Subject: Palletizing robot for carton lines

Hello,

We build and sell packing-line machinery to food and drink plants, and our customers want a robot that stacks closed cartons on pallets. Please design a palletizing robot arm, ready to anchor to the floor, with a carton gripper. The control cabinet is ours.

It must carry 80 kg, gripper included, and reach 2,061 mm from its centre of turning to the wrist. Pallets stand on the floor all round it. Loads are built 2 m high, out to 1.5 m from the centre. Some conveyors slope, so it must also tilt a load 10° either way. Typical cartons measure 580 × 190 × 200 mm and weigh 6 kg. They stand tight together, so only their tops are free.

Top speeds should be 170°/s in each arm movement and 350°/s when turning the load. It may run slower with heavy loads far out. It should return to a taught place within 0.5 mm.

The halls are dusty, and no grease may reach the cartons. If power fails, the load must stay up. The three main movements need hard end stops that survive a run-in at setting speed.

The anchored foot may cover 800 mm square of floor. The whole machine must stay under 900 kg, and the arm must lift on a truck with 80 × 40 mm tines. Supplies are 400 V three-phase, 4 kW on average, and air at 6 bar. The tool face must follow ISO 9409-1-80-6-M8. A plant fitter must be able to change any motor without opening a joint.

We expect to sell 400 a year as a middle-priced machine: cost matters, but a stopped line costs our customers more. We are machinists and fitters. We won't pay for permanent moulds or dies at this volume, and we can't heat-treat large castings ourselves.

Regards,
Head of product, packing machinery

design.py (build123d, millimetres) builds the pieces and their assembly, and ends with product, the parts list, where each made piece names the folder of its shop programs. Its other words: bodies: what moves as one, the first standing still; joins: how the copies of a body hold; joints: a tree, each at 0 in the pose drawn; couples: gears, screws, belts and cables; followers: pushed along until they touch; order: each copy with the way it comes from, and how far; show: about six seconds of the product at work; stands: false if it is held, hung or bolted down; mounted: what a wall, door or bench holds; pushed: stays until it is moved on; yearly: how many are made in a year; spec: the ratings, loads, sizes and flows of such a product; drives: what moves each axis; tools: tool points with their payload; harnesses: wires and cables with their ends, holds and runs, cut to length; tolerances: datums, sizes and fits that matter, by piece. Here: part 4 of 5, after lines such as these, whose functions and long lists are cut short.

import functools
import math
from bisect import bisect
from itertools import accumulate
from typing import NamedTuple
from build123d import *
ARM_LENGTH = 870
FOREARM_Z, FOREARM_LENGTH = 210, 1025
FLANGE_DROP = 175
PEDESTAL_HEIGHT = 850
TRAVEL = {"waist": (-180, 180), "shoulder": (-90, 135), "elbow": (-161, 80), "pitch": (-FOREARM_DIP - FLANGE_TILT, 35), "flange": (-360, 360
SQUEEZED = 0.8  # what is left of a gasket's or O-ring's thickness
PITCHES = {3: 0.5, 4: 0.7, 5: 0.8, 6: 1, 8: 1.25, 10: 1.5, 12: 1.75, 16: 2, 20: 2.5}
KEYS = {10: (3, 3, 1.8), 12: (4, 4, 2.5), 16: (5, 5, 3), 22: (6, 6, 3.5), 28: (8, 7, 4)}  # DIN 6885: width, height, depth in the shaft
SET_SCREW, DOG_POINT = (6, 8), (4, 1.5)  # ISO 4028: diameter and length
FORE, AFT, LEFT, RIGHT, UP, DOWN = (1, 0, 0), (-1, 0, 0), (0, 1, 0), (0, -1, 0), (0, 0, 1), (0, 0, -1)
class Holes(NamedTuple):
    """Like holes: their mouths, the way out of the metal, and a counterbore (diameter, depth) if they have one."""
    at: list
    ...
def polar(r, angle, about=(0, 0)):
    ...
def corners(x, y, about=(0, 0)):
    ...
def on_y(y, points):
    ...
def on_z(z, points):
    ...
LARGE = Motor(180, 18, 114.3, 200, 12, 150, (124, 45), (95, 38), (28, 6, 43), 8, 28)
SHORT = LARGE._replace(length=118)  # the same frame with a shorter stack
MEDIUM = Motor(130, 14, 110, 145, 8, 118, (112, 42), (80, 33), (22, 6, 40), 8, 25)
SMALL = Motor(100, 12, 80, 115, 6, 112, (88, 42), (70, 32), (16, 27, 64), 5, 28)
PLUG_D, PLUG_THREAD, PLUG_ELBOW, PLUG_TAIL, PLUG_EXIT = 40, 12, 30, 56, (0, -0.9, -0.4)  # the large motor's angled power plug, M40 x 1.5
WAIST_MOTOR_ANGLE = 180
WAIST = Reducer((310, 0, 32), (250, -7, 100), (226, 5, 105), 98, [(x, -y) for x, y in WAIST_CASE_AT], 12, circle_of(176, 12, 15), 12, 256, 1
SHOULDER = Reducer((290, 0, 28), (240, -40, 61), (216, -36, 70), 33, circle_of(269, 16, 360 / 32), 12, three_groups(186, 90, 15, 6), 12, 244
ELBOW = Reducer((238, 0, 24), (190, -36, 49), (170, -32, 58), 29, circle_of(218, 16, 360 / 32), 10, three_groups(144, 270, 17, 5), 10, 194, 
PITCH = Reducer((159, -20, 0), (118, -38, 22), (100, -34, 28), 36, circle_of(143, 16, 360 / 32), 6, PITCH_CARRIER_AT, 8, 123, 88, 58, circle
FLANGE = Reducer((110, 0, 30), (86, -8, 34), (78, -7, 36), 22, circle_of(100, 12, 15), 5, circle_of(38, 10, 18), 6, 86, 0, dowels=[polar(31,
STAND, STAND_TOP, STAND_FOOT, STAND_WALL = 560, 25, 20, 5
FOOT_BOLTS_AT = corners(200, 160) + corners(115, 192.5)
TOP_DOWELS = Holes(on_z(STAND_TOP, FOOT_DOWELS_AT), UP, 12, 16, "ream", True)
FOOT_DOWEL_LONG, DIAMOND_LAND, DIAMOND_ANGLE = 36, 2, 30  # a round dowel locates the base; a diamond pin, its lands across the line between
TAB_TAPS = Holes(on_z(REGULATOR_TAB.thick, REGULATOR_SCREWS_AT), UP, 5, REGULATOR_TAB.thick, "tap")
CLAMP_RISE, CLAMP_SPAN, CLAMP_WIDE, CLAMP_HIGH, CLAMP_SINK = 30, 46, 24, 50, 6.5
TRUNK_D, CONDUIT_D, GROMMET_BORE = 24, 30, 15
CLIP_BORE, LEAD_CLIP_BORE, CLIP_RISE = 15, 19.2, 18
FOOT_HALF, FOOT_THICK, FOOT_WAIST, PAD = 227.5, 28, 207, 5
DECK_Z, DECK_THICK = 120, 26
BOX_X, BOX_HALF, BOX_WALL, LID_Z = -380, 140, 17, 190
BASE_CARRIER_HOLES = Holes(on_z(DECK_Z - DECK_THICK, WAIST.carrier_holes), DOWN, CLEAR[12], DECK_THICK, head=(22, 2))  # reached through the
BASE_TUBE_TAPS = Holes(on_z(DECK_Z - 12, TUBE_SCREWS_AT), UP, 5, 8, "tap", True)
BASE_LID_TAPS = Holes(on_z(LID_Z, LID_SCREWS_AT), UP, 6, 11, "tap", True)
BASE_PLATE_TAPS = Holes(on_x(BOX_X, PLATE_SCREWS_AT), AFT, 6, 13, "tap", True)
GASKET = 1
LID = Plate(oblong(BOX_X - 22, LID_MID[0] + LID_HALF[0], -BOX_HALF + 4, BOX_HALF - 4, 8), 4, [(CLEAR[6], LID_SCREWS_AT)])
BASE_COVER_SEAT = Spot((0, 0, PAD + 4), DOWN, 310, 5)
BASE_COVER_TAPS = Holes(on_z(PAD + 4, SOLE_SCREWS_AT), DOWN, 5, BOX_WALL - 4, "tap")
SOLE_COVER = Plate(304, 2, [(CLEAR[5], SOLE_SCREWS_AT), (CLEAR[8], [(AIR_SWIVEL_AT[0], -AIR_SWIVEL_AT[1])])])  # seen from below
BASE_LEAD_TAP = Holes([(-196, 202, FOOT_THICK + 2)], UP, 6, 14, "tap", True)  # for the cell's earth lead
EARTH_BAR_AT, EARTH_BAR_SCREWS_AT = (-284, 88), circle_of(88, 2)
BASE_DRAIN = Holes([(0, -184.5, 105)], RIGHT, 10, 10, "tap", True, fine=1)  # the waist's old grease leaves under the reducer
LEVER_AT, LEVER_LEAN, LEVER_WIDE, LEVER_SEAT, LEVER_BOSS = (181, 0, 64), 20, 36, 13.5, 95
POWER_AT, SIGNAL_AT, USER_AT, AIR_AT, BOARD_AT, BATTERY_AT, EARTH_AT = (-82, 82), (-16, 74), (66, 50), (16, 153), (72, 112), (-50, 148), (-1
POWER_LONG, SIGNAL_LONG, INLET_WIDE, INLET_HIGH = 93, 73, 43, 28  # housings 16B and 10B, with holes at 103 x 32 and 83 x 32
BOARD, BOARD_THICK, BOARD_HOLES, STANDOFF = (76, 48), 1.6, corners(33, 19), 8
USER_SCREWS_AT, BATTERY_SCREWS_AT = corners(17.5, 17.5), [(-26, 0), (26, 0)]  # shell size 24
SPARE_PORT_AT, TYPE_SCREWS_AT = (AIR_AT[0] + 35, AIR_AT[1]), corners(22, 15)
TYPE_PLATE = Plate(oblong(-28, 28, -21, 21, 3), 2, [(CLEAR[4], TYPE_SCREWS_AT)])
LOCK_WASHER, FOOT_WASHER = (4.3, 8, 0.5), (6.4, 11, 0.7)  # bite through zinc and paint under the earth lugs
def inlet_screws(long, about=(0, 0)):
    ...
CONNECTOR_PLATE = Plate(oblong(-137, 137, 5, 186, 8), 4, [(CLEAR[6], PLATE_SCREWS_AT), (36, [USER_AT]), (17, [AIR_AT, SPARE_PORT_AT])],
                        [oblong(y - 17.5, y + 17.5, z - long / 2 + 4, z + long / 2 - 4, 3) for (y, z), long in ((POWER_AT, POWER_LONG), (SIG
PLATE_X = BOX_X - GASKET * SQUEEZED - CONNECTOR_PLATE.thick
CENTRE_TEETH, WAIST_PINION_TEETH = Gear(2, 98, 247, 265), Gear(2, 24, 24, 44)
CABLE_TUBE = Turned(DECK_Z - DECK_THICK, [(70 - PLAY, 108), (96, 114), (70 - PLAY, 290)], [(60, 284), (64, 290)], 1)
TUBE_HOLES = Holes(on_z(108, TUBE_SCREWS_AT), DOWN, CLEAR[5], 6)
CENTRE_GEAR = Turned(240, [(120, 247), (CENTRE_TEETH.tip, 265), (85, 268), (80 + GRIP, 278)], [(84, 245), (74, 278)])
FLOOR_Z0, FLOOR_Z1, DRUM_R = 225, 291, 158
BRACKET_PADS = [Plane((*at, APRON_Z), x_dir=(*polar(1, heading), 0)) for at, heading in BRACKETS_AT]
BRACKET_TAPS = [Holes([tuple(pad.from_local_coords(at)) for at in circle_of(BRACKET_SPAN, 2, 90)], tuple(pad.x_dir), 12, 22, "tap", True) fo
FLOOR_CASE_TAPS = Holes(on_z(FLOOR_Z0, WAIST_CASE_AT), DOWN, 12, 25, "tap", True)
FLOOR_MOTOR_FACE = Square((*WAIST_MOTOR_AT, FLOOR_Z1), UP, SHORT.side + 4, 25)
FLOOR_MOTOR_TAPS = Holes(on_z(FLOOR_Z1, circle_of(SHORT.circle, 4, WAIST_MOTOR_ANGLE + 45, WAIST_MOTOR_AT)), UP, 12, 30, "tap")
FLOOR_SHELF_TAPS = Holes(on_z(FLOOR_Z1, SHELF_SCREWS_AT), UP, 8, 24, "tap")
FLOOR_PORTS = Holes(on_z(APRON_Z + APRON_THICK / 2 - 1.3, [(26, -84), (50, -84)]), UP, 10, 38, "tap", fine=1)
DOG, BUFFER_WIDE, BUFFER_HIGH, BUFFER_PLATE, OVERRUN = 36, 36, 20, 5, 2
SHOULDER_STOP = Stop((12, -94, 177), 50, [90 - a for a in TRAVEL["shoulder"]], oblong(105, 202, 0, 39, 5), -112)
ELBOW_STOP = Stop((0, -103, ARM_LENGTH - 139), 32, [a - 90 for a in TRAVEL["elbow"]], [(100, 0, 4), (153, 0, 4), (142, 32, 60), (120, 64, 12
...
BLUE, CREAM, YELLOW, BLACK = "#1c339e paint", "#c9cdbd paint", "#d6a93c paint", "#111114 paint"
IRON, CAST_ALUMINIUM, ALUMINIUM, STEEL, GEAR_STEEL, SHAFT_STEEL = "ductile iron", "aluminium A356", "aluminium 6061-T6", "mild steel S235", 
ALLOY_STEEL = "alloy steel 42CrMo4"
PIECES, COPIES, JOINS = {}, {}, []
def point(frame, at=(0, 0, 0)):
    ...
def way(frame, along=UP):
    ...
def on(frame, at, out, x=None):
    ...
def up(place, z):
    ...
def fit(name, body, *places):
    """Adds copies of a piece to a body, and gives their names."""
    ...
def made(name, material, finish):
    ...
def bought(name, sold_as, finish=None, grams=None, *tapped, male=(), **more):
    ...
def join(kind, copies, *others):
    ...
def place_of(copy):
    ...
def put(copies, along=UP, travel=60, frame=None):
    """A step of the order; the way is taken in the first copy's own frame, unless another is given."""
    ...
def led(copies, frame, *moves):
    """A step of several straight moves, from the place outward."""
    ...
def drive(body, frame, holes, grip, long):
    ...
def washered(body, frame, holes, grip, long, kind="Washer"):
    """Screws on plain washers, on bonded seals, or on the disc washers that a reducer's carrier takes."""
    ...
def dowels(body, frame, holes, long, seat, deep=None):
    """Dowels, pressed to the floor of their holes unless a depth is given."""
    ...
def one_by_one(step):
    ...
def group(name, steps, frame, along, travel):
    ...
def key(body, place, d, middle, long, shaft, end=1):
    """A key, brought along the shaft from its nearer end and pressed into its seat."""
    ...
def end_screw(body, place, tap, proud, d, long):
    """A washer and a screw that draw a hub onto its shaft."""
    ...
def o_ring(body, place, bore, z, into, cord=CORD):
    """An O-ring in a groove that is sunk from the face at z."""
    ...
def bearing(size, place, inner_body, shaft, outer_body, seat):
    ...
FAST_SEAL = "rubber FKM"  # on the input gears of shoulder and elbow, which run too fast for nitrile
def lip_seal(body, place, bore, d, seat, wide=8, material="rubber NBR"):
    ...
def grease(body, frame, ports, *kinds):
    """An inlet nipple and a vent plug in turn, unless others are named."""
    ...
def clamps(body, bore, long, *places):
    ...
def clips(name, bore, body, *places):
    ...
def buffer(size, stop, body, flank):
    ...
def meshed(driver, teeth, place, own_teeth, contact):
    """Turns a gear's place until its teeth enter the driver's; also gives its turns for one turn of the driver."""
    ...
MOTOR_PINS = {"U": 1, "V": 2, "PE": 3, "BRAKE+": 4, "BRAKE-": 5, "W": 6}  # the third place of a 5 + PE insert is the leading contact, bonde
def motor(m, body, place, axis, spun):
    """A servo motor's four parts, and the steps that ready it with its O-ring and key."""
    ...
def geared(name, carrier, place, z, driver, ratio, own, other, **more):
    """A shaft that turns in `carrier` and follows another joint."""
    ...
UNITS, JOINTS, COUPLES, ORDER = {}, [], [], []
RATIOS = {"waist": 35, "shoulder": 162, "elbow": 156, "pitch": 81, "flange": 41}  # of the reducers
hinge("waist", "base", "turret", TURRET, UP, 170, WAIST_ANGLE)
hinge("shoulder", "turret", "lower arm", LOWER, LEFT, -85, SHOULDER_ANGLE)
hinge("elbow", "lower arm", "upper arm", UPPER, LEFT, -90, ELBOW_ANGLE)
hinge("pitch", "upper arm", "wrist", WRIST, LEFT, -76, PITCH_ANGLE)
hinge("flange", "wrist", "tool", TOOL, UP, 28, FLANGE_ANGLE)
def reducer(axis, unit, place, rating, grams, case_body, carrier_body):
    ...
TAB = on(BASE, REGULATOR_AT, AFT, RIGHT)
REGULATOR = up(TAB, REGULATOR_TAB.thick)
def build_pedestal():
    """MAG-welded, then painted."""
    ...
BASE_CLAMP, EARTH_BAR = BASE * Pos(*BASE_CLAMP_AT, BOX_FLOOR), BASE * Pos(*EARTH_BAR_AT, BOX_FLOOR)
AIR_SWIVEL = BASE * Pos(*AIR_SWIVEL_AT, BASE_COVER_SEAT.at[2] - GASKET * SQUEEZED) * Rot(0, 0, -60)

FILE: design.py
def build_waist(top):
    """The reducer is screwed under the turret, and both onto the base from inside it; then the sole is shut.

    The base is bolted down before the braked motor goes in, while the chin can be swung off each bolt by hand.
    """
    base, turret = fit(made("Base", IRON, BLUE), "base", BASE), fit(made("Turret", IRON, BLUE), "turret", TURRET)
    seat, output = on(TURRET, (0, 0, FLOOR_Z0), DOWN, FORE), on(BASE, (0, 0, FLOOR_Z0), DOWN, FORE)
    sold_as, case, carrier, rings = reducer("waist", WAIST, (seat, output), 1960, (13500, 24000), "turret", "base")
    sleeve = fit(bought("Waist reducer input", sold_as, "steel", 3000, WAIST_INPUT_TAPS), "centre gear", seat)
    gear = fit(made("Centre gear", GEAR_STEEL, "steel"), "centre gear", TURRET)
    unit = [put(case + carrier + sleeve), *rings, put(gear), drive("centre gear", seat, WAIST_INPUT_TAPS, 15, 25),
            put(bearing("6816", up(TURRET, CENTRE_GEAR.end - 10), "centre gear", gear, "turret", turret))]
    head = [put(turret), *(step for flank in WAIST_FLANKS for step in buffer("Waist", SHOULDER_STOP, "turret", TURRET * flank.location)), grease("turret", TURRET, FLOOR_PORTS),
            put(lip_seal("turret", up(TURRET, CENTRE_GEAR.end + 2), 70, 85, turret), DOWN, 70),
            *group("waist reducer", unit, TURRET, DOWN, 80), drive("turret", TURRET, FLOOR_CASE_TAPS, WAIST.flange[2] - case_holes(WAIST).head[1], 40)]

    tube = fit(made("Cable tube", SHAFT_STEEL, "blackened steel"), "base", BASE)
    sole = on(BASE, BASE_COVER_SEAT.at, DOWN, FORE)
    cover = [put(fit(made("Sole cover", STEEL, "zinc steel"), "base", up(sole, GASKET * SQUEEZED))),
             put(fit(bought("Air swivel", "rotary air elbow with push-in ports for 8 mm hose", "nickel", 70, SWIVEL_TAP), "base", AIR_SWIVEL)),
             *washered("base", AIR_SWIVEL, SWIVEL_TAP, SOLE_COVER.thick, 12, "Seal washer")]
    closed = [put(base), put(fit(bought("Earth bar", "brass earth bar, eight screw terminals", "brass", 100), "base", EARTH_BAR), travel=20),  # its screws go in dry, and bond it to the casting
              drive("base", EARTH_BAR, Holes(on_z(0, EARTH_BAR_SCREWS_AT), UP, 5, 0), EARTH_BAR_HIGH, 25), *clamps("base", TRUNK_D, 55, BASE_CLAMP),
              o_ring("base", BASE, 70, CABLE_TUBE.outside[0][1], -1, 2), put(tube, travel=80), drive("base", BASE, BASE_TUBE_TAPS, TUBE_HOLES.depth, 12),
              put(join("press", fit(made("Tube liner", "acetal (POM)", "white plastic"), "base", BASE), tube), travel=210),
              *group("turret", head, TURRET, UP, 200), *washered("base", output, carrier_holes(WAIST), DECK_THICK - BASE_CARRIER_HOLES.head[1], 50, "Disc washer"),
              put(fit(made("Sole gasket", "rubber NBR", "black rubber"), "base", sole)), *group("sole cover", cover, BASE, DOWN, 80),
              drive("base", BASE, BASE_COVER_TAPS, GASKET * SQUEEZED + SOLE_COVER.thick, 12), grease("base", BASE, BASE_DRAIN, "Vent plug")]

    place = on(TURRET, FLOOR_MOTOR_FACE.at, DOWN, AFT)
    spun, ratio = meshed(TURRET, CENTRE_TEETH.teeth, place, WAIST_PINION_TEETH.teeth, point(TURRET, (*polar(CENTRE_TEETH.teeth, WAIST_MOTOR_ANGLE), 0)))
    pinion = fit(made("Waist pinion", GEAR_STEEL, "steel"), "waist rotor", spun)
    readied = [*motor(SHORT, "turret", place, "waist", spun), put(pinion), *end_screw("waist rotor", spun, motor_end_tap(SHORT), 1, 36, 20)]
    geared("centre gear", "turret", TURRET, 190, "waist", -RATIOS["waist"], sleeve, carrier, unit=True)
    geared("waist rotor", "turret", spun, -8, "centre gear", ratio, pinion, gear)
    bolted = [led([copy for copy, (_, y) in zip(step["put"], FOOT_BOLTS_AT) if side * y > 0], BASE, (0, 0, step["travel"]), (0, side * STAND / 2, 0))
              for step in washered("base", BASE, Holes(on_z(FOOT_THICK, FOOT_BOLTS_AT), UP, 20, 0), 0, 55) for side in (1, -1)]
    stand, (first, second) = up(BASE, -STAND_TOP), TOP_DOWELS.at
    diamond_at = up(on(stand, second, UP, Vector(first) - Vector(second)), -TOP_DOWELS.depth)
    diamond = fit(bought("Diamond pin", "diamond dowel pin, hardened and ground, shank 12 p6 x 16, head 11.9 x 20", "steel", material=SHAFT_STEEL), "base", diamond_at)
    return [dowels("base", stand, TOP_DOWELS._replace(at=[first]), FOOT_DOWEL_LONG, top), put(join("press", diamond, top), travel=FOOT_DOWEL_LONG), *group("base", closed, BASE, UP, 60), *bolted,
            *group("waist motor", readied, TURRET, UP, 450), drive("turret", TURRET, FLOOR_MOTOR_TAPS, SHORT.flange, 40)]


def build_waist_stop():
    pivot = on(BASE, LEVER_AT, FORE, LEFT)
    JOINTS.append({"name": "stop lever", "type": "hinge", "on": "base", "moves": "stop lever", "at": point(pivot, (0, 0, 11)), "axis": way(pivot), "range": [0, 2 * LEVER_LEAN], "holds_by": "load"})
    return [put(fit(made("Stop lever", ALLOY_STEEL, "zinc steel"), "stop lever", up(pivot, 1) * Rot(0, 0, -LEVER_LEAN))),
            put(fit(bought("Shoulder screw", "shoulder screw ISO 7379 20 x 40, M16", "blackened steel", male=[(16, 2, 0, -22)], material=ALLOY_STEEL), "base", up(pivot, -LEVER_SEAT)))]


SHOULDER_INPUT, ELBOW_INPUT = (45, SHOULDER, 147), (40, ELBOW, 134)  # hub, reducer, end


def axial_motor(axis, m, body, place, sold_as, end, carrier, grams):
    """A motor on a joint's own axis, with the reducer's input gear on its shaft."""
    gear = fit(bought(f"{axis.title()} input gear", sold_as, "steel", grams), f"{axis} rotor", place)
    geared(f"{axis} rotor", body, place, -8, axis, -RATIOS[axis] if axis == "shoulder" else RATIOS[axis], gear, carrier, unit=True)
    grip = end - m.shaft[2]
    return group(f"{axis} motor", [*motor(m, body, place, axis, place), put(gear), *washered(f"{axis} rotor", place, motor_end_tap(m), grip, grip + 16, "Seal washer")], place, DOWN, 300)


ARM_CLAMP = on(LOWER, ARM_PAD, RIGHT, UP)


def build_shoulder():
    turret = ["Turret-1"]
    place, output = on(TURRET, TURRET_MOTOR_FACE.at, RIGHT, DOWN), on(LOWER, (0, SHOULDER_SEAT_Y, 0), RIGHT, FORE)
    sold_as, case, carrier, rings = reducer("shoulder", SHOULDER, (on(TURRET, TURRET_FACE.at, RIGHT, FORE), output), 3700, (14000, 29000), "turret", "lower arm")
    arm = fit(made("Lower arm", IRON, BLUE), "lower arm", LOWER)
    caps = join("glue", fit(made("Core cap", ALUMINIUM, BLUE), "lower arm", *[up(on(LOWER, s.at, s.out), -s.steps[0][1]) for s in ARM_CAP_SEATS]), arm)  # bedded in sealant
    mouth = motor_sockets(LARGE)[0]
    plug = fit(bought("Motor plug", "angled M40 power plug, six crimp contacts, 630 V", "nickel", 330, Holes([(0, 0, 0)], UP, PLUG_D, PLUG_THREAD, fine=1.5)), "turret", on(place, mouth, FORE, PLUG_EXIT))
    motor_in = axial_motor("shoulder", LARGE, "turret", place, sold_as, SHOULDER_INPUT[2], carrier, 750)
    PIECES["Large motor brake"]["threads"] = [{"male": True, "d": PLUG_D, "pitch": 1.5, "from": list(mouth), "to": [mouth[0] - PLUG_THREAD - 2, *mouth[1:]]}]
    buffers = [step for taps, (axis, stop) in zip(ARM_BUFFER_TAPS, [("Shoulder", SHOULDER_STOP)] * 2 + [("Elbow", ELBOW_STOP)] * 2)
               for step in buffer(axis, stop, "lower arm", up(on(LOWER, stop.at, taps.out, UP), DOG / 2))]
    return [put(lip_seal("turret", up(on(TURRET, TURRET_MOTOR_FACE.at, LEFT), -16), 45, 62, turret, material=FAST_SEAL), travel=160),
            grease("turret", TURRET, TURRET_PORTS), *(drive("turret", TURRET, tap, 0.1, 12) for tap in HOOD_TAPS),
            *group("shoulder reducer", [put(case + carrier), *rings], TURRET, RIGHT, 100), drive("turret", TURRET, TURRET_CASE_TAPS, SHOULDER.flange[2], 50),
            *group("lower arm", [put(arm), put(caps[:1]), put(caps[1:]), *buffers, grease("lower arm", LOWER, ARM_PORTS)], LOWER, RIGHT, 100), drive("lower arm", output, carrier_holes(SHOULDER), HUB_WEB, 50),
            *motor_in, drive("turret", TURRET, TURRET_MOTOR_TAPS, LARGE.flange, 40), led(plug, TURRET, (0, 0, -PLUG_THREAD - 1), (0, 90, 0))]


def build_elbow():
    housing = fit(made("Elbow housing", CAST_ALUMINIUM, BLUE), "upper arm", UPPER)
    place, output = on(UPPER, HOUSING_MOTOR_FACE.at, RIGHT, UP), on(LOWER, (0, ELBOW_SEAT_Y, ARM_LENGTH), RIGHT, FORE)
    sold_as, case, carrier, rings = reducer("elbow", ELBOW, (on(UPPER, HOUSING_FACE.at, RIGHT, FORE), output), 1600, (7500, 14000), "upper arm", "lower arm")
    steps = [put(housing), put(lip_seal("upper arm", up(on(UPPER, HOUSING_MOTOR_FACE.at, LEFT), -16), 40, 55, housing, material=FAST_SEAL), travel=90), grease("upper arm", UPPER, HOUSING_PORTS),
             grease("upper arm", UPPER, HOUSING_HUB_PORTS),
             *group("elbow reducer", [put(case + carrier), *rings], UPPER, RIGHT, 100), drive("upper arm", UPPER, HOUSING_CASE_TAPS, ELBOW.flange[2], 45)]
    return [*group("elbow", steps, UPPER, LEFT, 100), drive("lower arm", output, carrier_holes(ELBOW), HUB_WEB, 45),
            *axial_motor("elbow", MEDIUM, "upper arm", place, sold_as, ELBOW_INPUT[2], carrier, 520), drive("upper arm", UPPER, HOUSING_MOTOR_TAPS, MEDIUM.flange, 30)]


def mitre(size, body, place):
    module, teeth, face, bore, hub, back = size
    sold_as = f"hardened and lapped mitre gear, module {module}, {teeth} teeth, face {face}, hub {hub}, mounting distance {back}, through bore {bore} H7"
    if size is TUBE_MITRE:
        return fit(bought("Tube mitre gear", f"{sold_as} without keyway, hub tapped M{MITRE_SET_TAP.d}", "steel", None, MITRE_SET_TAP, material=GEAR_STEEL), body, place)
    return fit(bought(f"Mitre gear {teeth}", f"{sold_as} with keyway DIN 6885 {KEYS[bore][0]} P9", "steel", material=GEAR_STEEL), body, place)


def set_screw(body, gear, tap):
    """Driven to the floor of its slot in the pitch tube."""
    d, long = SET_SCREW
    name = bought("Set screw", f"dog-point set screw ISO 4028 M{d} x {long}", "blackened steel", male=[(d, PITCHES[d], 0, DOG_POINT[1] + 1 - long)], material=ALLOY_STEEL)
    return put(fit(name, body, on(place_of(gear[0]), (TUBE_SEAT / 2 - DOG_POINT[1] + long, *tap.at[0][1:]), tap.out)), travel=10)


SHIMS = {10: (10.1, 16, SHIM), 22: (22.1, 30, SHIM), 24: (24.1, 30, SHIM)}


def shim(size, body, place):
    name = bought(f"Shim pack {size[3]}", "pack of shim washers DIN 988, {:.0f} x {} x {}".format(*SHIMS[size[3]]), "steel", material=SHAFT_STEEL)
    return put(fit(name, body, up(place, size[5])), DOWN)


def small_mitre(body, place, shaft):
    """The small mitre gear on the end of a shaft, and the steps that ready the shaft and fit it."""
    gear = mitre(SMALL_MITRE, body, place)
    return gear, [shim(SMALL_MITRE, body, place), key(body, place, *BEVEL_SHAFT_KEYS[0], shaft, -1),
                  put(gear, DOWN, 25), *end_screw(body, place, BEVEL_SHAFT_TAPS[1], BEVEL_SHAFT.start - mitre_front(SMALL_MITRE), 12, 8)]


def cartridge(name, body, place, carrier, seat):
    """A bevel shaft on two bearings in its flanged sleeve; then its spur gear."""
    sleeve = fit(made(name, SHAFT_STEEL, "steel"), carrier, seat)
    shaft = fit(made("Bevel shaft", "hardened shaft steel", "steel"), body, place)
    near, far = (bearing("6001", up(place, z), body, shaft, carrier, sleeve) for z in (SLEEVE.start, SLEEVE_END - 8))
    spacer = fit(made("Bearing spacer", SHAFT_STEEL, "steel"), body, place)
    bevel, steps = small_mitre(body, place, shaft)
    spur = fit(made("Train gear", GEAR_STEEL, "steel"), body, place)
    return (sleeve, bevel, spur, group(body, [put(sleeve), put(near, DOWN), put(spacer), put(far), put(shaft, travel=70), *steps], place, UP, 80),
            [key(body, place, *BEVEL_SHAFT_KEYS[1], shaft), put(spur), *end_screw(body, place, BEVEL_SHAFT_TAPS[0], TRAIN_GEAR.end - BEVEL_SHAFT.end, 15, 8)])

def build_wrist():
    arm, large, small = "upper arm", LARGE_MITRE[1], SMALL_MITRE[1]
    forearm, neck = fit(made("Forearm", CAST_ALUMINIUM, BLUE), arm, SHAFTS), fit(made("Wrist neck", IRON, BLUE), arm, NECK)
    fork = fit(made("Wrist fork", CAST_ALUMINIUM, BLUE), "wrist", WRIST)
    from_apex = Pos(0, 0, FOREARM_LENGTH) * Rot(180, 0, 0)

    # Pitch: reducer, mitre pair, tube
    seat = on(WRIST, (0, PITCH_SEAT_Y, 0), LEFT, FORE)
    sold_as, case, carrier, rings = reducer("pitch", PITCH, (seat, on(NECK, (0, PITCH_SEAT_Y, 0), LEFT, FORE)), 410, (2600, 3300), "wrist", arm)
    pitch_input = fit(bought("Pitch reducer input", sold_as, "steel", 400, PITCH_INPUT_TAP), "pitch input", seat)
    driven_at = on(WRIST, (0, 0, 0), RIGHT, FORE)
    driven = mitre(LARGE_MITRE, "pitch input", driven_at)
    driving_at, ratio = meshed(driven_at, large, on(NECK, (0, 0, 0), AFT), large, point(NECK, (-20, -20, 0)))
    tube_at = driving_at * from_apex
    tube = fit(made("Pitch tube", SHAFT_STEEL, "steel"), "pitch tube", tube_at)
    driving, pitch_gear = join("press", mitre(TUBE_MITRE, "pitch tube", driving_at), tube), join("press", fit(made("Pitch gear", GEAR_STEEL, "steel"), "pitch tube", tube_at), tube)
    geared("pitch input", arm, seat, 0, "pitch", 1 - RATIOS["pitch"], pitch_input, case, unit=True)
    geared("pitch tube", arm, tube_at, FRONT_BEARING_Z + 6, "pitch input", ratio, driving, driven)
    pitch_unit = [put(case + carrier + pitch_input), dowels(arm, place_of(carrier[0]), carrier_dowels(PITCH), 20, carrier), *rings, o_ring("wrist", seat, PITCH.case_ring, 0, -1), shim(LARGE_MITRE, "pitch input", driven_at), key("pitch input", seat, *PITCH_INPUT_KEY, pitch_input),
                  put(driven, DOWN), *end_screw("pitch input", seat, PITCH_INPUT_TAP, -PITCH_SEAT_Y - PITCH_INPUT_END - mitre_front(LARGE_MITRE), 28, 12)]

    # Flange: reducer, mitre pair, three spur gears, mitre pair, shaft
    sold_as = f"cycloidal reducer size 110, {RATIOS['flange']}:1, 122 N m, with roller main bearings for 740 N m of tilt, input bearings and output seal"
    input_at, output_at = on(WRIST, (0, 0, CROSS_Z), DOWN, FORE), on(TOOL, (0, 0, FLANGE_DROP + NOSE_Z), DOWN, FORE)
    flange_case = fit(bought("Flange reducer case", sold_as, BLUE, 1150, material=ALLOY_STEEL), "wrist", on(WRIST, FORK_NOSE.at, DOWN, FORE))
    output = fit(bought("Flange reducer carrier", sold_as, "steel", 1450, carrier_holes(FLANGE), material=ALLOY_STEEL), "tool", output_at)
    flange_input = fit(bought("Flange reducer input", sold_as, "steel", 150, BEVEL_SHAFT_TAPS[1]), "flange input", input_at)
    last, last_steps = small_mitre("flange input", input_at, flange_input)
    geared("flange input", "wrist", input_at, 46, "flange", RATIOS["flange"], flange_input, output, unit=True)
    cross_seat = on(WRIST, (0, 0, CROSS_Z), LEFT, FORE)
    cross_at, ratio = meshed(input_at, small, cross_seat, small, point(WRIST, (0, 14, CROSS_Z - 14)))
    _, cross_bevel, cross_spur, cross_in, cross_gear = cartridge("Bearing sleeve", "cross shaft", cross_at, "wrist", cross_seat)
    geared("cross shaft", "wrist", cross_at, 46, "flange input", ratio, cross_bevel, last)
    idler_at, ratio = meshed(cross_at, TRAIN_TEETH.teeth, on(WRIST, (0, 0, CROSS_Z / 2), LEFT), TRAIN_TEETH.teeth, point(WRIST, (0, 0, 0.75 * CROSS_Z)))
    pin, idler = join("press", fit(made("Idler pin", SHAFT_STEEL, "steel"), "wrist", idler_at), fork), fit(made("Idler gear", GEAR_STEEL, "steel"), "idler gear", idler_at)
    geared("idler gear", "wrist", idler_at, 73, "cross shaft", ratio, idler, cross_spur)
    axis_at, ratio = meshed(idler_at, TRAIN_TEETH.teeth, on(WRIST, (0, 0, 0), LEFT), TRAIN_TEETH.teeth, point(WRIST, (0, 0, 0.25 * CROSS_Z)))
    trunnion, axis_bevel, axis_spur, axis_in, axis_gear = cartridge("Trunnion", "axis shaft", axis_at, arm, on(NECK, (0, 0, 0), LEFT, FORE))
    # A differential: the wrist carries the idler round this shaft, which turns by the pitch less the idler's own turn; only the latter is coupled
    geared("axis shaft", arm, axis_at, 46, "idler gear", ratio, axis_spur, idler)
    place, ratio = meshed(axis_at, small, on(NECK, (0, 0, 0), AFT), small, point(NECK, (-14, 14, 0)))
    shaft_at = place * from_apex
    shaft = fit(made("Flange shaft", "hardened shaft steel", "steel"), "flange shaft", shaft_at)
    first, first_steps = small_mitre("flange shaft", place, shaft)
    flange_gear = fit(made("Flange gear", GEAR_STEEL, "steel"), "flange shaft", shaft_at)
    geared("flange shaft", arm, shaft_at, INNER_BEARING_Z + 3, "axis shaft", -ratio, first, axis_bevel)

    quill = fit(made("Bearing quill", SHAFT_STEEL, "steel"), arm, SHAFTS)
    circlip = fit(bought("Circlip", "internal circlip DIN 472 47 x 1.75", "blackened steel", material="spring steel", flexible=True), arm, up(SHAFTS, QUILL_GROOVE[1]))
    shafts = [put(quill), put(lip_seal(arm, on(SHAFTS, (0, 0, FRONT_BEARING_Z - 1), DOWN), 28, 42, quill, 7), DOWN), put(bearing("6005", up(tube_at, FRONT_BEARING_Z), "pitch tube", tube, arm, quill)),
              put(circlip, travel=10), o_ring(arm, SHAFTS, 50, sum(QUILL_RING_GROOVE[1:]) / 2 + 0.6, -1, 2), put(tube, DOWN, 160), shim(TUBE_MITRE, "pitch tube", driving_at),
              put(driving, DOWN), set_screw("pitch tube", driving, MITRE_SET_TAP), put(lip_seal("pitch tube", on(tube_at, (0, 0, INNER_BEARING_Z - 1), DOWN), 16, TUBE_SEAT, driving, 4), DOWN),
              *group("flange shaft", [put(shaft), put(bearing("6901", up(shaft_at, INNER_BEARING_Z), "flange shaft", shaft, "pitch tube", driving)), *first_steps], SHAFTS, UP, 850),
              put(neck, FORE, 200), drive(arm, NECK, NECK_QUILL_TAPS, SLEEVE_FLANGE, 12),
              grease(arm, NECK, NECK_PORTS[0], "Flush nipple"), grease(arm, NECK, NECK_PORTS[1], "Vent plug")]
    cover_at, cap_at = on(WRIST, (0, RIM_Y + GASKET * SQUEEZED, 0), LEFT, AFT), on(WRIST, (0, PITCH_SEAT_Y + PITCH.flange[1], 0), RIGHT, FORE)
    snap_ring = fit(bought("Snap ring", "snap ring for bores SB 24 x 1.2, picked for no end play", "blackened steel", material="spring steel", flexible=True), "pitch tube", up(tube_at, PITCH_GEAR_GROOVE[1]))
    idler_ring = fit(bought("Idler ring", "snap ring for bores SB 22 x 1.2", "blackened steel", material="spring steel", flexible=True), "idler gear", up(idler_at, IDLER_GEAR_GROOVE[1]))
    rear = [put(pitch_gear), put(bearing("6901", up(shaft_at, FLANGE_GEAR.end), "flange shaft", shaft, "pitch tube", pitch_gear)), put(snap_ring),
            put(lip_seal("pitch tube", up(tube_at, PITCH_TUBE.start - 5), 16, TUBE_SEAT, pitch_gear, 4))]
    steps = [put(forearm), grease(arm, SHAFTS, FOREARM_DRAIN, "Vent plug"), dowels(arm, SHAFTS, FOREARM_DOWELS[1], 20, forearm), o_ring(arm, SHAFTS, NECK_PILOT, NECK_Z, -1, 2),
             *group("neck", shafts, SHAFTS, UP, 700), *one_by_one(drive(arm, SHAFTS, FOREARM_NECK_TAPS, NECK_FLANGE, 35)),
             put(bearing("6205", up(tube_at, REAR_BEARING_Z), "pitch tube", tube, arm, forearm), DOWN, 90), put(lip_seal(arm, up(SHAFTS, SNOUT_Z), 32, 52, forearm, 7), DOWN, 90),
             *group("pitch gear", rear, SHAFTS, DOWN, 80), set_screw("pitch tube", pitch_gear, PITCH_GEAR_TAP),
             key("flange shaft", shaft_at, *FLANGE_SHAFT_KEYS[0], shaft, -1), put(flange_gear, DOWN), *end_screw("flange shaft", shaft_at, FLANGE_SHAFT_TAPS[1], FLANGE_SHAFT.start - FLANGE_GEAR.start, 15, 8),
             put(fork, DOWN, 150), *group("pitch reducer", pitch_unit, WRIST, RIGHT, 80), *washered(arm, NECK, NECK_CARRIER_TAPS, 52, 65, "Disc washer"),
             o_ring(arm, place_of(trunnion[0]), SLEEVE_D, TRUNNION_Y, -1, 2),
             *axis_in, drive(arm, NECK, NECK_TRUNNION_TAPS, SLEEVE_FLANGE, 12), put(lip_seal("wrist", on(WRIST, (0, SLEEVE_END - 12, 0), RIGHT), 42, 62, fork, 7), DOWN),
             put(bearing("6908", up(axis_at, SLEEVE_END - 12), arm, trunnion, "wrist", fork)),
             # Only now is the reducer's case screwed tight, so that the play of its pilot lets the fork line up on the trunnion's bearing
             put(fit(made("Reducer cap", ALUMINIUM, BLUE), "wrist", cap_at)), drive("wrist", WRIST, FORK_CASE_TAPS, 28, 40), grease("wrist", cap_at, CAP_PORTS),
             *cross_in, drive("wrist", WRIST, FORK_SLEEVE_TAPS, SLEEVE_FLANGE, 12), *axis_gear, *cross_gear, put(pin),
             *group("idler", [put(idler), put(bearing("608", up(idler_at, IDLER_GEAR.inside[0][1]), "wrist", pin, "idler gear", idler)), put(idler_ring, travel=10)], idler_at, UP, 30),
             *end_screw("wrist", idler_at, IDLER_PIN_TAPS[0], 0.2, 12, 8),
             put(fit(made("Cover gasket", "rubber NBR", "black rubber"), "wrist", up(cover_at, -GASKET * SQUEEZED))),
             put(fit(made("Gear cover", CAST_ALUMINIUM, BLUE), "wrist", cover_at)), drive("wrist", WRIST, FORK_COVER_TAPS, GASKET * SQUEEZED + COVER_HIGH - COVER_HOLES.head[1], 30), grease("wrist", cover_at, COVER_PORTS),
             *group("flange reducer", [put(flange_case + output + flange_input), o_ring("wrist", place_of(flange_case[0]), FLANGE.case_ring, -1.4, 1, 2), *last_steps], WRIST, DOWN, 60),
             drive("wrist", WRIST, FORK_NOSE_TAPS, FLANGE.flange[2], 40), grease("wrist", WRIST, FORK_PORTS[0], "Flush nipple"), grease("wrist", WRIST, FORK_PORTS[1], "Vent plug"),
             dowels("tool", output_at, carrier_dowels(FLANGE), 16, output),
             put(fit(made("Tool flange", SHAFT_STEEL, "#b8a850 zinc steel"), "tool", TOOL), DOWN), drive("tool", output_at, carrier_holes(FLANGE), FLANGE_WEB, 16)]
    root_washers, root_screws = washered(arm, UPPER, HOUSING_ROOT_TAPS, ROOT_Z - HEAD_X1, 40)
    steps = [o_ring(arm, SHAFTS, 100, HEAD_X1, -1, 2), dowels(arm, UPPER, HOUSING_DOWEL, 20, ["Elbow housing-1"]), *group("forearm", steps, SHAFTS, UP, 140), *one_by_one(root_washers), *one_by_one(root_screws)]

    pairs = [("pitch", "pitch tube", pitch_gear, PITCH_GEAR_TEETH, PITCH_PINION_TEETH), ("flange", "flange shaft", flange_gear, FLANGE_GEAR_TEETH, FLANGE_PINION_TEETH)]
    for (axis, body, gear, gear_teeth, pinion_teeth), seat in zip(pairs, HOUSING_WRIST_SEATS):
        place = on(UPPER, seat.at, FORE, UP)
        spun, ratio = meshed(place_of(gear[0]), gear_teeth.teeth, place, pinion_teeth.teeth, point(UPPER, (0, seat.at[1] / 2, FOREARM_Z)))
        pinion = fit(made(f"{axis.title()} pinion", GEAR_STEEL, "steel"), f"{axis} rotor", spun)
        geared(f"{axis} rotor", arm, spun, -6, body, ratio, pinion, gear)
        steps += group(f"{axis} motor", [*motor(SMALL, arm, place, axis, spun), put(pinion), *end_screw(f"{axis} rotor", spun, motor_end_tap(SMALL), 1, 22, 16)], place, DOWN, 90)
    return steps + [drive(arm, UPPER, HOUSING_WRIST_TAPS, SMALL.flange, 25)]


SHELF, BRIDGE = up(TURRET, FLOOR_Z1), UPPER * face_x(HEAD_X0 - HARNESS_BRIDGE.thick, 1).location
SHELF_CLAMPS = [SHELF * Pos(*SHELF_CLAMP_AT, CARRIER_THICK) * Rot(0, 0, SHELF_HEADING), on(SHELF, *on_y(EAR_Y, [EAR_CLAMP_AT]), RIGHT, *on_y(0, [polar(1, EAR_HEADING)]))]
UPPER_CLAMPS = [on(BRIDGE, (*at, 0), DOWN, (*polar(1, heading), 0)) for at, heading in BRIDGE_CLAMPS]
GROMMET = on(TURRET, TURRET_GLAND_FACE.at, LEFT, FORE)
HOOD_CLAMP = on(TURRET, HOOD_PAD.origin, HOOD_PAD.z_dir, HOOD_PAD.z_dir.cross(Vector(UP)).cross(HOOD_PAD.z_dir))
UPPER_CLIPS = [on(BRIDGE, (*at, 0), DOWN, (*polar(1, heading), 0)) for at, heading in BRIDGE_CLIPS_AT]
FOREARM_CLIP = on(SHAFTS, FOREARM_CLIP_TAP.at[0], FORE, (0, *polar(1, LEAD_LEAN)))
MAST_CLIP = BEAM * MAST_TOP * Rot(0, 0, 180 + MAST_CLIP_TURN)
PANEL = BASE * face_x(PLATE_X, 1).location
USER_BOX, AIR_BLOCK = on(UPPER, USER_BOX_AT, LEFT, *on_y(0, [polar(1, USER_GLAND_ANGLE)])), on(UPPER, AIR_PORT_AT, LEFT, *on_y(0, [polar(1, -60)]))
JUNCTION = on(BEAM, (ANGLE_X, 0, JUNCTION_Z), AFT, RIGHT)
VALVES = BEAM * Pos(MANIFOLD_X, 0, STAND_HIGH)


def outside(at):
    return on(PANEL, (*at, 0), DOWN, FORE)


def build_fittings():
    thick = CONNECTOR_PLATE.thick
    plate = fit(made("Connector plate", STEEL, "zinc steel"), "base", PANEL)
    sockets = [(bought("Power inlet", "modular heavy-duty connector set 16B with locking levers, 500 V, crimp modules 2 x (3 x 40 A) and 20 x 16 A", "#a9adb0 paint", 320), POWER_AT, inlet_screws(POWER_LONG)),
               (bought("Encoder inlet", "heavy-duty connector set 10B with locking levers, 10 A contacts", "#a9adb0 paint", 230), SIGNAL_AT, inlet_screws(SIGNAL_LONG)),
               (bought("User socket", "round receptacle JL05 size 24, 24 contacts, with screen clamp and cap", "aluminium", 90), USER_AT, USER_SCREWS_AT)]
    posts = Holes(on_z(STANDOFF, corners(*BOARD_HOLES[0], BOARD_AT)), UP, 3, 0)
    panel = [put(plate), put(join("press", fit(bought("Standoff", "STANDOFF M3x8"), "base", *[PANEL * Pos(x, y, 0) for x, y, _ in posts.at]), plate), DOWN, 12)]
    for name, at, holes in sockets:
        panel += [put(fit(name, "base", outside(at))), drive("base", outside(at), Holes(on_z(0, holes), UP, 4, 0), 4, 8)]
    panel += [put(fit(bought("Air inlet", "bulkhead union M16x1.5, 3/8 inch taper port", "brass", 70, male=[(16, 1.5, 0, -12)]), "base", outside(AIR_AT))),
              put(fit(bought("Port plug", "blanking plug M16x1.5", "brass", 35, male=[(16, 1.5, 0, -12)]), "base", outside(SPARE_PORT_AT))),
              put(fit(bought("Air inlet nut", "lock nut M16x1.5", "brass", 6, Holes([(0, 0, 5)], UP, 16, 5, fine=1.5)), "base", *[PANEL * Pos(*at, thick) for at in (AIR_AT, SPARE_PORT_AT)])),
              put(fit(made("Type plate", ALUMINIUM, "aluminium"), "base", outside(BOARD_AT))), drive("base", outside(BOARD_AT), Holes(on_z(0, TYPE_SCREWS_AT), UP, 4, 0), TYPE_PLATE.thick, 6),
              put(fit(made("Encoder board", "FR4", "green"), "base", PANEL * Pos(*BOARD_AT, STANDOFF))), drive("base", PANEL, posts, BOARD_THICK, 6),
              put(fit(bought("Battery pack", "lithium encoder battery pack 3.6 V 2 Ah with fuse and lead", "#d8d8d0 plastic", 50), "base", PANEL * Pos(*BATTERY_AT, thick))),
              drive("base", PANEL * Pos(*BATTERY_AT, thick), Holes(on_z(0, BATTERY_SCREWS_AT), UP, 4, 0), 4, 8),
              put(fit(bought("Lock washer", "serrated lock washer DIN 6798 A4.3, under the earth lug", "zinc steel", material="spring steel"), "base", PANEL * Pos(*EARTH_AT, thick))),
              drive("base", PANEL, Holes([(*EARTH_AT, thick + LOCK_WASHER[2])], UP, 4, 0), 0.8, 6)]
    hoods = [put(fit(bought(f"{name} hood", PIECES[f"{name} inlet"]["bought"], "#a9adb0 paint", grams), "base", up(outside(at), INLET_HIGH)))
             for name, grams, at in (("Power", 380, POWER_AT), ("Encoder", 280, SIGNAL_AT))]
    return [put(fit(made("Harness shelf", STEEL, BLUE), "turret", SHELF), travel=20), drive("turret", TURRET, FLOOR_SHELF_TAPS, HARNESS_SHELF.thick, 20),
            *clamps("turret", TRUNK_D, 55, HOOD_CLAMP), *clamps("turret", CONDUIT_D, 50, *SHELF_CLAMPS),
            put(join("press", fit(bought("Grommet", "split grommet for a 34 mm hole", "black rubber", material="rubber NBR"), "turret", GROMMET), ["Turret-1"]), travel=20), *clamps("lower arm", CONDUIT_D, 55, ARM_CLAMP),
            put(fit(made("Harness bridge", STEEL, BLUE), "upper arm", BRIDGE), DOWN, 20),
            *washered("upper arm", UPPER, HOUSING_BRIDGE_TAPS, CARRIER_THICK, 25),
            *clamps("upper arm", CONDUIT_D, 50, *UPPER_CLAMPS), clips("Cable clip", CLIP_BORE, "upper arm", *UPPER_CLIPS), clips("Lead clip", LEAD_CLIP_BORE, "upper arm", FOREARM_CLIP),
            put(fit(bought("User box", "flanged socket box with screen-clamping side gland and two M23 sockets of 12 contacts, one capped", "#26262a paint", 260), "upper arm", USER_BOX)), drive("upper arm", UPPER, HOUSING_USER_TAPS, 5, 16),
            put(fit(bought("Air outlet", "air port block, 3/8 inch, with push-in fittings", "aluminium", 40), "upper arm", AIR_BLOCK)), drive("upper arm", UPPER, HOUSING_AIR_TAP, BLOCK_HIGH, 25),
            put(fit(made("Plate gasket", "rubber NBR", "black rubber"), "base", up(PANEL, thick)), DOWN), *group("connector plate", panel, PANEL, DOWN, 60), drive("base", BASE, BASE_PLATE_TAPS, BOX_X - PLATE_X, 16),
            put(fit(made("Lid gasket", "rubber NBR", "black rubber"), "base", up(BASE, LID_Z)), travel=20),
            put(fit(made("Box lid", STEEL, BLUE), "base", up(BASE, LID_Z + GASKET * SQUEEZED)), travel=20), drive("base", BASE, BASE_LID_TAPS, LID.thick + GASKET * SQUEEZED, 12),
            put(fit(bought("Foot washer", "serrated lock washer DIN 6798 A6.4, under the earth lead's lug", "zinc steel", material="spring steel"), "base", BASE * Pos(*BASE_LEAD_TAP.at[0]))),
            drive("base", BASE, BASE_LEAD_TAP, FOOT_WASHER[2] + 1, 12),
            *hoods, put(fit(bought("Filter regulator", "air filter regulator, 3/8 inch, with bracket, push-in ports and a check valve in its outlet", "#8f9496 paint", 450), "base", REGULATOR)), drive("base", TAB, TAB_TAPS, 3, 8),
            *(put(fit(made("Transport bracket", IRON, YELLOW), "turret", TURRET * pad.location), FORE) for pad in BRACKET_PADS),
            *(drive("turret", TURRET, taps, BRACKET_HOLES.depth - BRACKET_HOLES.head[1], 35) for taps in BRACKET_TAPS)]

def build_gripper():
    post = fit(made("Gripper post", ALUMINIUM, "aluminium"), "tool", TOOL)
    stems_at = [TOOL * Pos(x, y, BAR_Z) for x in CUP_BARS_X for y in (-CUP_ROW, CUP_ROW)]
    stems = fit(bought("Cup stem", "sprung level compensator M14x1 with push-in fitting and vacuum-saving valve, end M10x1.25", "nickel", 70, male=[(14, 1, 0, 22), (10, CUP_TAP.pitch, STEM_LOW, STEM_LOW - 8)]), "tool", *stems_at)
    cup, cups_at = "flat suction cup 58 mm, vulcanised on a threaded insert M10x1.25", [up(p, CUP_Z - BAR_Z) for p in stems_at]
    inserts = fit(bought("Cup insert", cup, "aluminium", None, CUP_TAP, material=ALUMINIUM), "tool", *cups_at)
    cups = fit(bought("Suction cup", cup, "black rubber", material="rubber NBR"), "tool", *cups_at)
    ejectors = "vacuum ejector manifold, four stations with normally open 24 V 1 W valves, filters and vacuum switches"

    def deck(places):
        return Holes(on_z(0, places), UP, 6, 0)
    beam = [put(fit(made("Gripper beam", "aluminium 6063-T6", "aluminium"), "tool", BEAM)),
            put(fit(made("Cup bar", ALUMINIUM, "aluminium"), "tool", *[TOOL * Pos(x, 0, BAR_Z) for x in CUP_BARS_X]), DOWN), drive("tool", BEAM, BEAM_TAPS[2], CUP_BAR.thick, 16), put(stems, DOWN),
            put(fit(bought("Stem nut", "lock nut M14x1", "nickel", 6, Holes([(0, 0, 5)], UP, 14, 5, fine=1)), "tool", *[up(p, CUP_BAR.thick) for p in stems_at])),
            *(put(list(pair), DOWN, 12) for pair in zip(inserts, cups)), dowels("tool", BEAM, BEAM_DOWELS, 18, ["Gripper beam-1"]),
            put(fit(bought("Vacuum block", "distributor block, five push-in ports", "black plastic", 40), "tool", *[BEAM * Pos(x, 0, 0) for x in BLOCKS_X])), drive("tool", BEAM, deck([(x, 0) for x in BLOCKS_X]), BLOCK_HIGH, 25),
            put(fit(made("Ejector stand", STEEL, "zinc steel"), "tool", BEAM)), put(fit(made("Box bracket", STEEL, "zinc steel"), "tool", BEAM)), drive("tool", BEAM, deck(STAND_SCREWS_AT + ANGLE_SCREWS_AT), SHEET, 16),
            *group("lead mast", [put(fit(made("Lead mast", STEEL, "blackened steel"), "tool", BEAM)), put(fit(bought("Mast nut", f"ISO4032 M{MAST_D}"), "tool", BEAM * Pos(MAST_X, 0, SHEET)), DOWN, MAST_THREAD)], BEAM, UP, 30),
            put(fit(bought("Valve manifold", ejectors, "black plastic", 380), "tool", VALVES) + fit(bought("Ejector", ejectors, "white plastic", 90), "tool", *[VALVES * Pos(x, 0, MANIFOLD[2]) for x in EJECTORS_X])),
            drive("tool", BEAM, STAND_TAPS, MANIFOLD[2] - MANIFOLD_HOLES.head[1], 20),
            put(fit(bought("Junction box", "sensor junction box 24 V with photoelectric carton sensor", "#9fb0bd plastic", 300, JUNCTION_TAPS), "tool", JUNCTION)), drive("tool", JUNCTION, JUNCTION_TAPS, SHEET, 14),
            clips("Lead clip", LEAD_CLIP_BORE, "tool", MAST_CLIP)]
    beam_washers, beam_screws = washered("tool", BEAM, BEAM_TAPS[0], ADAPTER.thick, 35)
    return [dowels("tool", TOOL, TOOL_DOWELS[1], 20, ["Tool flange-1"], 10), put(post, DOWN), *washered("tool", TOOL, TOOL_TAPS, POST_HOLES.depth, 25), dowels("tool", TOOL, POST_FOOT_DOWELS, 18, post),
            put(fit(made("Adapter plate", ALUMINIUM, "aluminium"), "tool", BEAM), DOWN), *washered("tool", TOOL, POST_TAPS, ADAPTER.thick - ADAPTER_HOLES[0].head[1], 30),
            *group("gripper", beam, TOOL, DOWN, 150), beam_washers, *one_by_one(beam_screws),
            put(fit(bought("Carton", "filled carton", "#b7a37c paint", 6000, prop=True, material="card"), "tool", TOOL * Pos(CARTON_X, 0, CUP_Z)), DOWN)]


pedestal_steps, pedestal_top = build_pedestal()
ORDER += pedestal_steps + build_waist(pedestal_top) + build_shoulder() + build_waist_stop() + build_elbow() + build_wrist() + build_fittings() + build_gripper()


# ---- Wiring
# The cabinet, which is left out, holds the five servo drivers, the brake outputs, the fuse of each rail, the contactors and the stop circuit that opens them.
# Rails:  400 V three-phase from each driver through the power inlet: waist 17 A at rated torque (45 A peak), shoulder 26 A (68 A), elbow 12 A (33 A), pitch and flange 2.3 A (7 A);
#         at top speed the waist's, shoulder's and elbow's motors give back 266, 299 and 256 V
#         24 V from the brake outputs through the power inlet: 1.2 A a brake at most, so that a stop or a power cut sets the brakes
#         5 V 0.5 A through the encoder inlet to the encoder board, and on to each encoder in a screened cable with its data pair
#         3.6 V from the battery pack through the board's diodes to the encoders' turn counters
#         24 V 0.4 A from the cabinet's I/O through the user socket and the user box to the gripper's four valves, which are open without it, its vacuum switches and its carton sensor
# Earth:  from the power inlet's frame to a bar on the base casting, and from there a wire of its own to each motor and to the connector plate; the user box's comes through the user socket.
#         A second lead bonds the base's foot to the cell's earth. The four user cables' screens end in the user socket's screen clamp.
#         Each encoder's screen goes on through pin 7, the board and its standoffs to the plate, and through the encoder inlet to the cabinet
# Air:    6 bar from the filter regulator through the air inlet, the swivel under the waist and the air outlet to the ejectors, and vacuum from each of these to a block of four cups:
#         at 0.6 bar a cup holds 125 N, and the valve in its stem shuts if it finds no carton: 1000 N on the eight cups that lift the 6 kg carton, 2000 N on all sixteen.
#         With the 69 kg that the payload leaves for the goods, the cell's program keeps under 0.5 g sideways, half of what makes them slide
# plug, mm2 of the phases and the earth in the arm, mm2 of the phases in the power cable, amps of a phase at rated torque, amps of the brake
MOTOR_WIRES = {LARGE: ("M40", 6, 10, 26, 1.2), SHORT: ("M23", 4, 6, 17, 1.2), MEDIUM: ("M23", 2.5, 4, 12, 0.8), SMALL: ("M17", 0.75, 0.75, 2.3, 0.4)}
SIGNAL_CABLE = "6x0.14 screened twisted-pair ETFE robot cable 600 V"  # all that shares a bundle with the phases has a screen and a jacket for their voltage
COLOURS = ["red", "black", "blue", "white", "orange", "grey", "green", "yellow", "brown", "violet"]
USER_NETS = ["+24V", "0V", *(f"{net}{k}" for net in ("VALVE", "VACUUM") for k in range(1, 5)), "CARTON"]
USER_CORES = [*USER_NETS, *(f"SPARE{k}" for k in range(len(USER_NETS) + 1, 24)), "PE"]  # 23 conductors and earth
SIGNAL_AMPS, SUPPLY_AMPS = 0.1, 0.5


def encoder_nets(axis):
    return ["+5V", "GND", f"{axis.upper()}_D+", f"{axis.upper()}_D-", "VBAT", "GND", "SCREEN"]


def power_leads():
    """Net, pin of the power inlet, axis, lead, mm2 in the arm and in the power cable, colour and amps of each phase and brake lead."""
    free = {40: iter(range(1, 7)), 16: iter(range(7, 27))}
    for axis in TRAVEL:
        _, inner, outer, amps, brake = MOTOR_WIRES[UNITS[axis]["motor"]]
        for lead, colour in zip(("U", "V", "W", "BRAKE+", "BRAKE-"), ("red", "white", "black", "brown", "blue")):
            *sizes, load = (0.5, 0.75, brake) if "BRAKE" in lead else (inner, outer, amps)
            yield f"{axis.upper()}_{lead}", str(next(free[40 if load > 16 else 16])), axis, lead, *sizes, colour, load


def trunk_nets():
    return ["+5V", "GND", *(net for axis in TRAVEL for net in encoder_nets(axis)[2:4]), "SCREEN"]


def lead_end(copy, by, frame, at, out, **more):
    ways = {word: way(frame, more.pop(word)) for word in ("exit", "row") if word in more}
    return {**({"on": copy} if copy else {}), "by": by, "at": point(frame, at), "out": way(frame, out), **ways, **more}


def contacts(at, *rows):
    """The contacts on the back of an inlet, from rows of (place along it, count, pitch)."""
    places = [(at[0] + pitch * (k - (count - 1) / 2), at[1] + along, 10) for along, count, pitch in rows for k in range(count)]
    return {str(number): point(PANEL, place) for number, place in enumerate(places, 1)}


POWER_ROWS = [(-22, 3, 10), (-7, 3, 10), *((along, 5, 6) for along in (6, 12, 18, 24)), (36, 1, 0)]  # two modules of 40 A, a double one of 16 A, and the frame's earth


def held(copy, z=CLAMP_RISE, along=FORE):
    return {"by": copy, "at": point(place_of(copy), (0, 0, z)), "along": way(place_of(copy), along)}


def breakout(frame, at, along):
    return {"at": point(frame, at), "along": way(frame, along)}


def run(start, long, end, frame=None, *through, cover=None):
    via = [start, long, *(point(frame, at) for at in through), end]
    return {"via": via, "cover": cover} if cover else via


def cores(nets, supply=SUPPLY_AMPS):
    return [[net, str(pin), str(pin), "green-yellow" if net == "PE" else COLOURS[(pin - 1) % len(COLOURS)], supply if pin < 3 else SIGNAL_AMPS] for pin, net in enumerate(nets, 1)]


def cable(kind, start, end, nets, supply=SUPPLY_AMPS):
    return {"kind": kind, "from": start, "to": end, "cores": cores(nets, supply)}


def hose(start, end, d=8, colour="black"):
    return {"kind": f"{colour} PU hose", "d": d, "colour": colour, "from": start, "to": end}


def single(name, a, b, line, long, frame=None, *through, **more):
    return {"name": name, "ends": {"a": a, "b": b}, "runs": [run("a", long, "b", frame, *through)], "cables": [line], **more}


def arm_harness():
    thick, conduit, branch = CONNECTOR_PLATE.thick, "conduit 23", "grey conduit 11"
    # The tails at the connector plate let it stand 100 mm off, where their crimped contacts are snapped in
    power = contacts(POWER_AT, *POWER_ROWS)
    ends = {"power": lead_end("Power inlet-1", "ferrule", PANEL, (*POWER_AT, 10), UP, pins=power),
            "earth": lead_end("Lock washer-1", "ring M4", PANEL, (*EARTH_AT, thick + LOCK_WASHER[2]), RIGHT, row=UP),
            "bar": lead_end("Earth bar-1", "ferrule", EARTH_BAR, (0, -5, 7), RIGHT, pins={str(k): point(EARTH_BAR, (x, -5, 7)) for k, x in enumerate(EARTH_WAYS_X, 1)}),
            "user": lead_end("User socket-1", "ferrule", PANEL, (*USER_AT, 10), UP, pins=contacts(USER_AT, *((along, 6, 5) for along in (-7.5, -2.5, 2.5, 7.5)), (13, 4, 5))),  # the last four are its screen clamp
            "air": lead_end("Air swivel-1", "fitting", AIR_SWIVEL, *SWIVEL_PORTS[1]),
            "user box": lead_end("User box-1", "lead", USER_BOX, (42, 0, 20), FORE),
            "air outlet": lead_end("Air outlet-1", "fitting", AIR_BLOCK, *ARM_AIR_PORTS[0])}
    *user, (_, pin, *_) = cores(USER_CORES)
    wires = [["PE", f"power.{len(power)}", "bar.1", "6 mm2 PTFE green-yellow"], ["PE", "bar.2", "earth.1", "4 mm2 PTFE green-yellow"], ["PE", f"user.{pin}", f"user box.{pin}", "0.5 mm2 PTFE 600 V green-yellow"]]
    cables = [hose("air", "air outlet")] + [{"kind": SIGNAL_CABLE, "from": "user", "to": "user box", "cores": user[6 * k:6 * k + 6] + [screen]} for k, screen in enumerate(cores(USER_CORES + ["SCREEN"] * 4)[-4:])]
    wires += [[net, f"power.{pin}", f"{axis}.{MOTOR_PINS[lead]}", f"{mm2} mm2 PTFE 600 V {colour}", amps] for net, pin, axis, lead, mm2, _, colour, amps in power_leads()]
    for row, axis in enumerate(TRAVEL):
        unit = UNITS[axis]
        (plug, size, *_), (power_at, encoder_at) = MOTOR_WIRES[unit["motor"]], motor_sockets(unit["motor"])
        power_exit, encoder_exit = ({"exit": v} if v else {} for v in PLUG_EXITS[axis])
        ends[axis] = lead_end(unit["brake"], f"{plug} 6", unit["place"], power_at, FORE, keyed="by its length and its label", **power_exit)
        ends[f"{axis} encoder"] = lead_end(unit["encoder"], "M12 8", unit["place"], encoder_at, FORE, keyed="by its length and its label", **encoder_exit)
        ends[f"J{row + 1}"] = {"board": "Encoder board-1", "ref": f"J{row + 1}", "keyed": "by its label"}
        wires.append(["PE", f"bar.{row + 3}", f"{axis}.{MOTOR_PINS['PE']}", f"{size} mm2 PTFE green-yellow"])
        cables.append(cable(SIGNAL_CABLE, f"J{row + 1}", f"{axis} encoder", encoder_nets(axis), SUPPLY_AMPS / len(TRAVEL)))
    ends["shoulder"] = lead_end(UNITS["shoulder"]["brake"], "M40 6", place_of("Motor plug-1"), (PLUG_TAIL, 0, PLUG_ELBOW), FORE, drawn="Motor plug-1", fitted_in_place=True)
    holds = {name: held(f"Harness clamp {bore}-{k}") for bore, names in ((TRUNK_D, ["base", "hood"]), (CONDUIT_D, ["turret", "shelf", "arm", "bridge end", "bridge middle", "bridge top"]))
             for k, name in enumerate(names, 1)}
    holds.update({"grommet": held("Grommet-1", -4, UP), "turret fork": breakout(TURRET, (-95, -56, 540), (-0.25, -0.5, -0.85)),
                  "user clip": held("Cable clip-1", CLIP_RISE), "elbow clip": held("Cable clip-2", CLIP_RISE)})
    runs = [run("power", 265, "base", BASE, (-330, -88, 105), (-285, -60, 135), (-300, -15, 90), cover="ties"), run("earth", 300, "base", PANEL, (-108, 120, 16), (-100, 60, 80), (-50, 40, 95)),
            run("bar", 125, "base"), run("user", 255, "base", BASE, (-335, 72, 62), (-290, 62, 100), (-295, 20, 80), cover="ties"),
            *(run(f"J{k}", long, "base", BASE, (-300, 75, 130), (-290, 30, 110)) for k, long in enumerate((250, 260, 275, 240, 250), 1)),
            # Loose wires in a greased sleeve, clamped untwisted with the waist at its zero. 480 mm of them lie along the axis: 375 degrees a metre, where the signal cables bear 435.
            # The hose lies beside the sleeve and spins in the air swivel
            run("base", 750, "hood", TURRET, (-67, 60, 44), (-22, 20, 60), (-6, 6, 125), (-4, 6, 280), (-8, 14, 410), (-26, 22, 485), cover="sleeve"),
            run("air", 610, "hood", TURRET, (-7, -17, 125), (4, -17, 280), (30, -10, 360), (20, 35, 420), (-16, 38, 475)),
            run("hood", 145, "turret fork", TURRET, (-66, -6, 575), cover="sleeve"),
            run("turret fork", 289, "turret", TURRET, (-115, -90, 470), (-135, -116, 395), (-152, -158, 338), cover=conduit), run("turret", 260, "shelf", TURRET, (-149, -268, 322), (-104, -303, 314), (-48, -308, 324), cover=conduit),
            run("hood", 330, "waist", TURRET, (-80, 22, 570), (-140, -25, 550), (-200, -62, 515), cover="sleeve"),
            run("hood", 250, "waist encoder", TURRET, (-80, 35, 570), (-140, 45, 555), (-185, 30, 525)),
            run("hood", 325, "grommet", TURRET, (-55, 48, 578), (-48, 90, 555), (-35, 112, 475), (-27, 132, 412), cover="sleeve"),
            run("grommet", 184, "shoulder", TURRET, (0, 240, 410), cover=branch), run("grommet", 245, "shoulder encoder", TURRET, (0, 252, 420)),
            run("shelf", 655, "arm", TURRET, (70, -302, 520), (115, -304, 760), cover=conduit),
            run("arm", 735, "bridge end", LOWER, (-20, -310, 680), (20, -318, 860), (150, -318, 880), cover=conduit),
            run("bridge end", 215, "bridge middle", UPPER, (112, -285, 315), cover=conduit), run("bridge middle", 194, "bridge top", cover=conduit),
            run("bridge middle", 195, "pitch", UPPER, (105, -85, 315), cover="conduit 7"), run("bridge middle", 270, "pitch encoder", UPPER, (80, -90, 362), (15, -54, 368)),
            run("bridge top", 170, "flange", UPPER, (108, 72, 325), (88, 66, 298), cover="conduit 7"), run("bridge top", 250, "flange encoder", UPPER, (80, 85, 365), (15, 65, 372)),
            run("bridge top", 145, "elbow clip", UPPER, (118, 95, 348), cover=branch), run("elbow clip", 250, "elbow", UPPER, (70, 175, 215), cover=branch), run("elbow clip", 285, "elbow encoder", UPPER, (70, 198, 205)),
            run("bridge top", 120, "user clip", UPPER, (118, 80, 330), cover="braid"), run("user clip", 225, "user box", UPPER, (105, 130, 180), cover="braid"), run("user clip", 105, "air outlet")]
    return {"name": "Arm", "after": "Plate gasket-1", "ends": ends, "holds": holds, "runs": runs, "wires": wires, "cables": cables}


PLUG_EXITS = {"waist": ((0, -0.75, -0.65), (0, 0.5, -0.85)), "shoulder": (PLUG_EXIT, PLUG_EXIT), "elbow": (None, None), "pitch": (UP, None), "flange": (UP, None)}  # of angled plugs, in the motor's frame


def panel_leads():
    def socket(ref):
        return {"board": "Encoder board-1", "ref": ref}
    inlet = lead_end("Encoder inlet-1", "ferrule", PANEL, (*SIGNAL_AT, 10), UP, pins=contacts(SIGNAL_AT, *((along, 4, 5) for along in (-9, -3, 3, 9))))
    battery = lead_end("Battery pack-1", "lead", PANEL, (BATTERY_AT[0] + 12, BATTERY_AT[1] - 8, CONNECTOR_PLATE.thick + 20), UP)
    return [single("Encoder trunk", inlet, socket("J6"), cable("12x0.14 screened twisted-pair cable", "a", "b", trunk_nets()), 160, PANEL, (22, 84, 75), after="Battery pack-1"),
            single("Air tail", lead_end("Air inlet-1", "fitting", PANEL, (*AIR_AT, 26), UP), lead_end("Air swivel-1", "fitting", AIR_SWIVEL, *SWIVEL_PORTS[0]), hose("a", "b"), 525,
                   BASE, (-290, 20, 150), (-215, -10, 140), (-225, -80, 100), (-180, -85, 45), (-90, -55, 36), after="Plate gasket-1"),
            {"name": "Battery lead", "after": "Battery pack-1", "ends": {"a": battery, "b": socket("J7")}, "runs": [run("a", 115, "b", PANEL, (5, 132, 42), cover="twisted")],
             "wires": [["CELL1", "a.1", "b.1", "AWG24 PTFE red", SIGNAL_AMPS], ["GND", "a.2", "b.2", "AWG24 PTFE black", SIGNAL_AMPS]]}]


def supply_lines():
    def hood(name, at, **rated):
        return lead_end(f"{name} inlet-1", "heavy-duty", outside(at), (0, 0, INLET_HIGH + HOOD_HIGH + GLAND_HIGH), UP, drawn=f"{name} hood-1", **rated)

    def onward(at, out):
        return lead_end(None, "open", BASE, at, out)

    def port(side):
        return lead_end("Filter regulator-1", "fitting", REGULATOR, (20 * side, 0, 31), (side, 0, 0))
    low, earth = STAND_FOOT - PEDESTAL_HEIGHT, str(sum(count for _, count, _ in POWER_ROWS))
    power = [[net, pin, pin, f"{colour} {mm2} mm2 XLPE", amps] for net, pin, *_, mm2, colour, amps in power_leads()] + [["PE", earth, earth, "green-yellow 10 mm2 XLPE", 0]]
    return [single("Power cable", hood("Power", POWER_AT, amps=40, mm2=10), onward((-60, -20, -400), AFT), {"kind": "screened XLPE motor power cable 600 V, 26 cores", "d": 25, "from": "a", "to": "b", "cores": power}, 1085,
                   BASE, (-615, -75, 10), (-640, -65, -150), (-570, -55, -330), (-420, -40, -425), (-250, -30, -410)),
            single("Encoder cable", hood("Encoder", SIGNAL_AT, amps=10), onward((-60, 30, -400), AFT), {"kind": "screened encoder cable, six pairs", "d": 14, "from": "a", "to": "b", "amps": 0.5}, 1055,
                   BASE, (-605, -12, 5), (-630, -5, -140), (-575, 5, -310), (-435, 15, -415), (-250, 25, -400)),
            {"name": "Earth lead", "ends": {"a": lead_end("Foot washer-1", "ring M6", place_of("Foot washer-1"), (0, 0, FOOT_WASHER[2]), AFT, row=UP), "b": onward((-60, 70, -400), AFT)},
             "runs": [run("a", 655, "b", BASE, (-285, 200, 18), (-315, 180, -50), (-275, 130, -150), (-190, 85, -300), cover="sleeve")], "wires": [["PE", "a.1", "b.1", "6 mm2 green-yellow"]]},
            single("Air line", lead_end("Air inlet-1", "fitting", outside(AIR_AT), (0, 0, 30), UP), port(-1), hose("a", "b", 10), 1800,
                   BASE, (-560, 10, 105), (-650, -10, -150), (-640, -50, -560), (-470, -110, -720), (-335, -150, -520), (-320, -190, -260)),
            single("Air supply", port(1), onward((-420, -420, low), UP), hose("a", "b", 10), 705, BASE, (-325, -385, -250), (-380, -410, -550))]
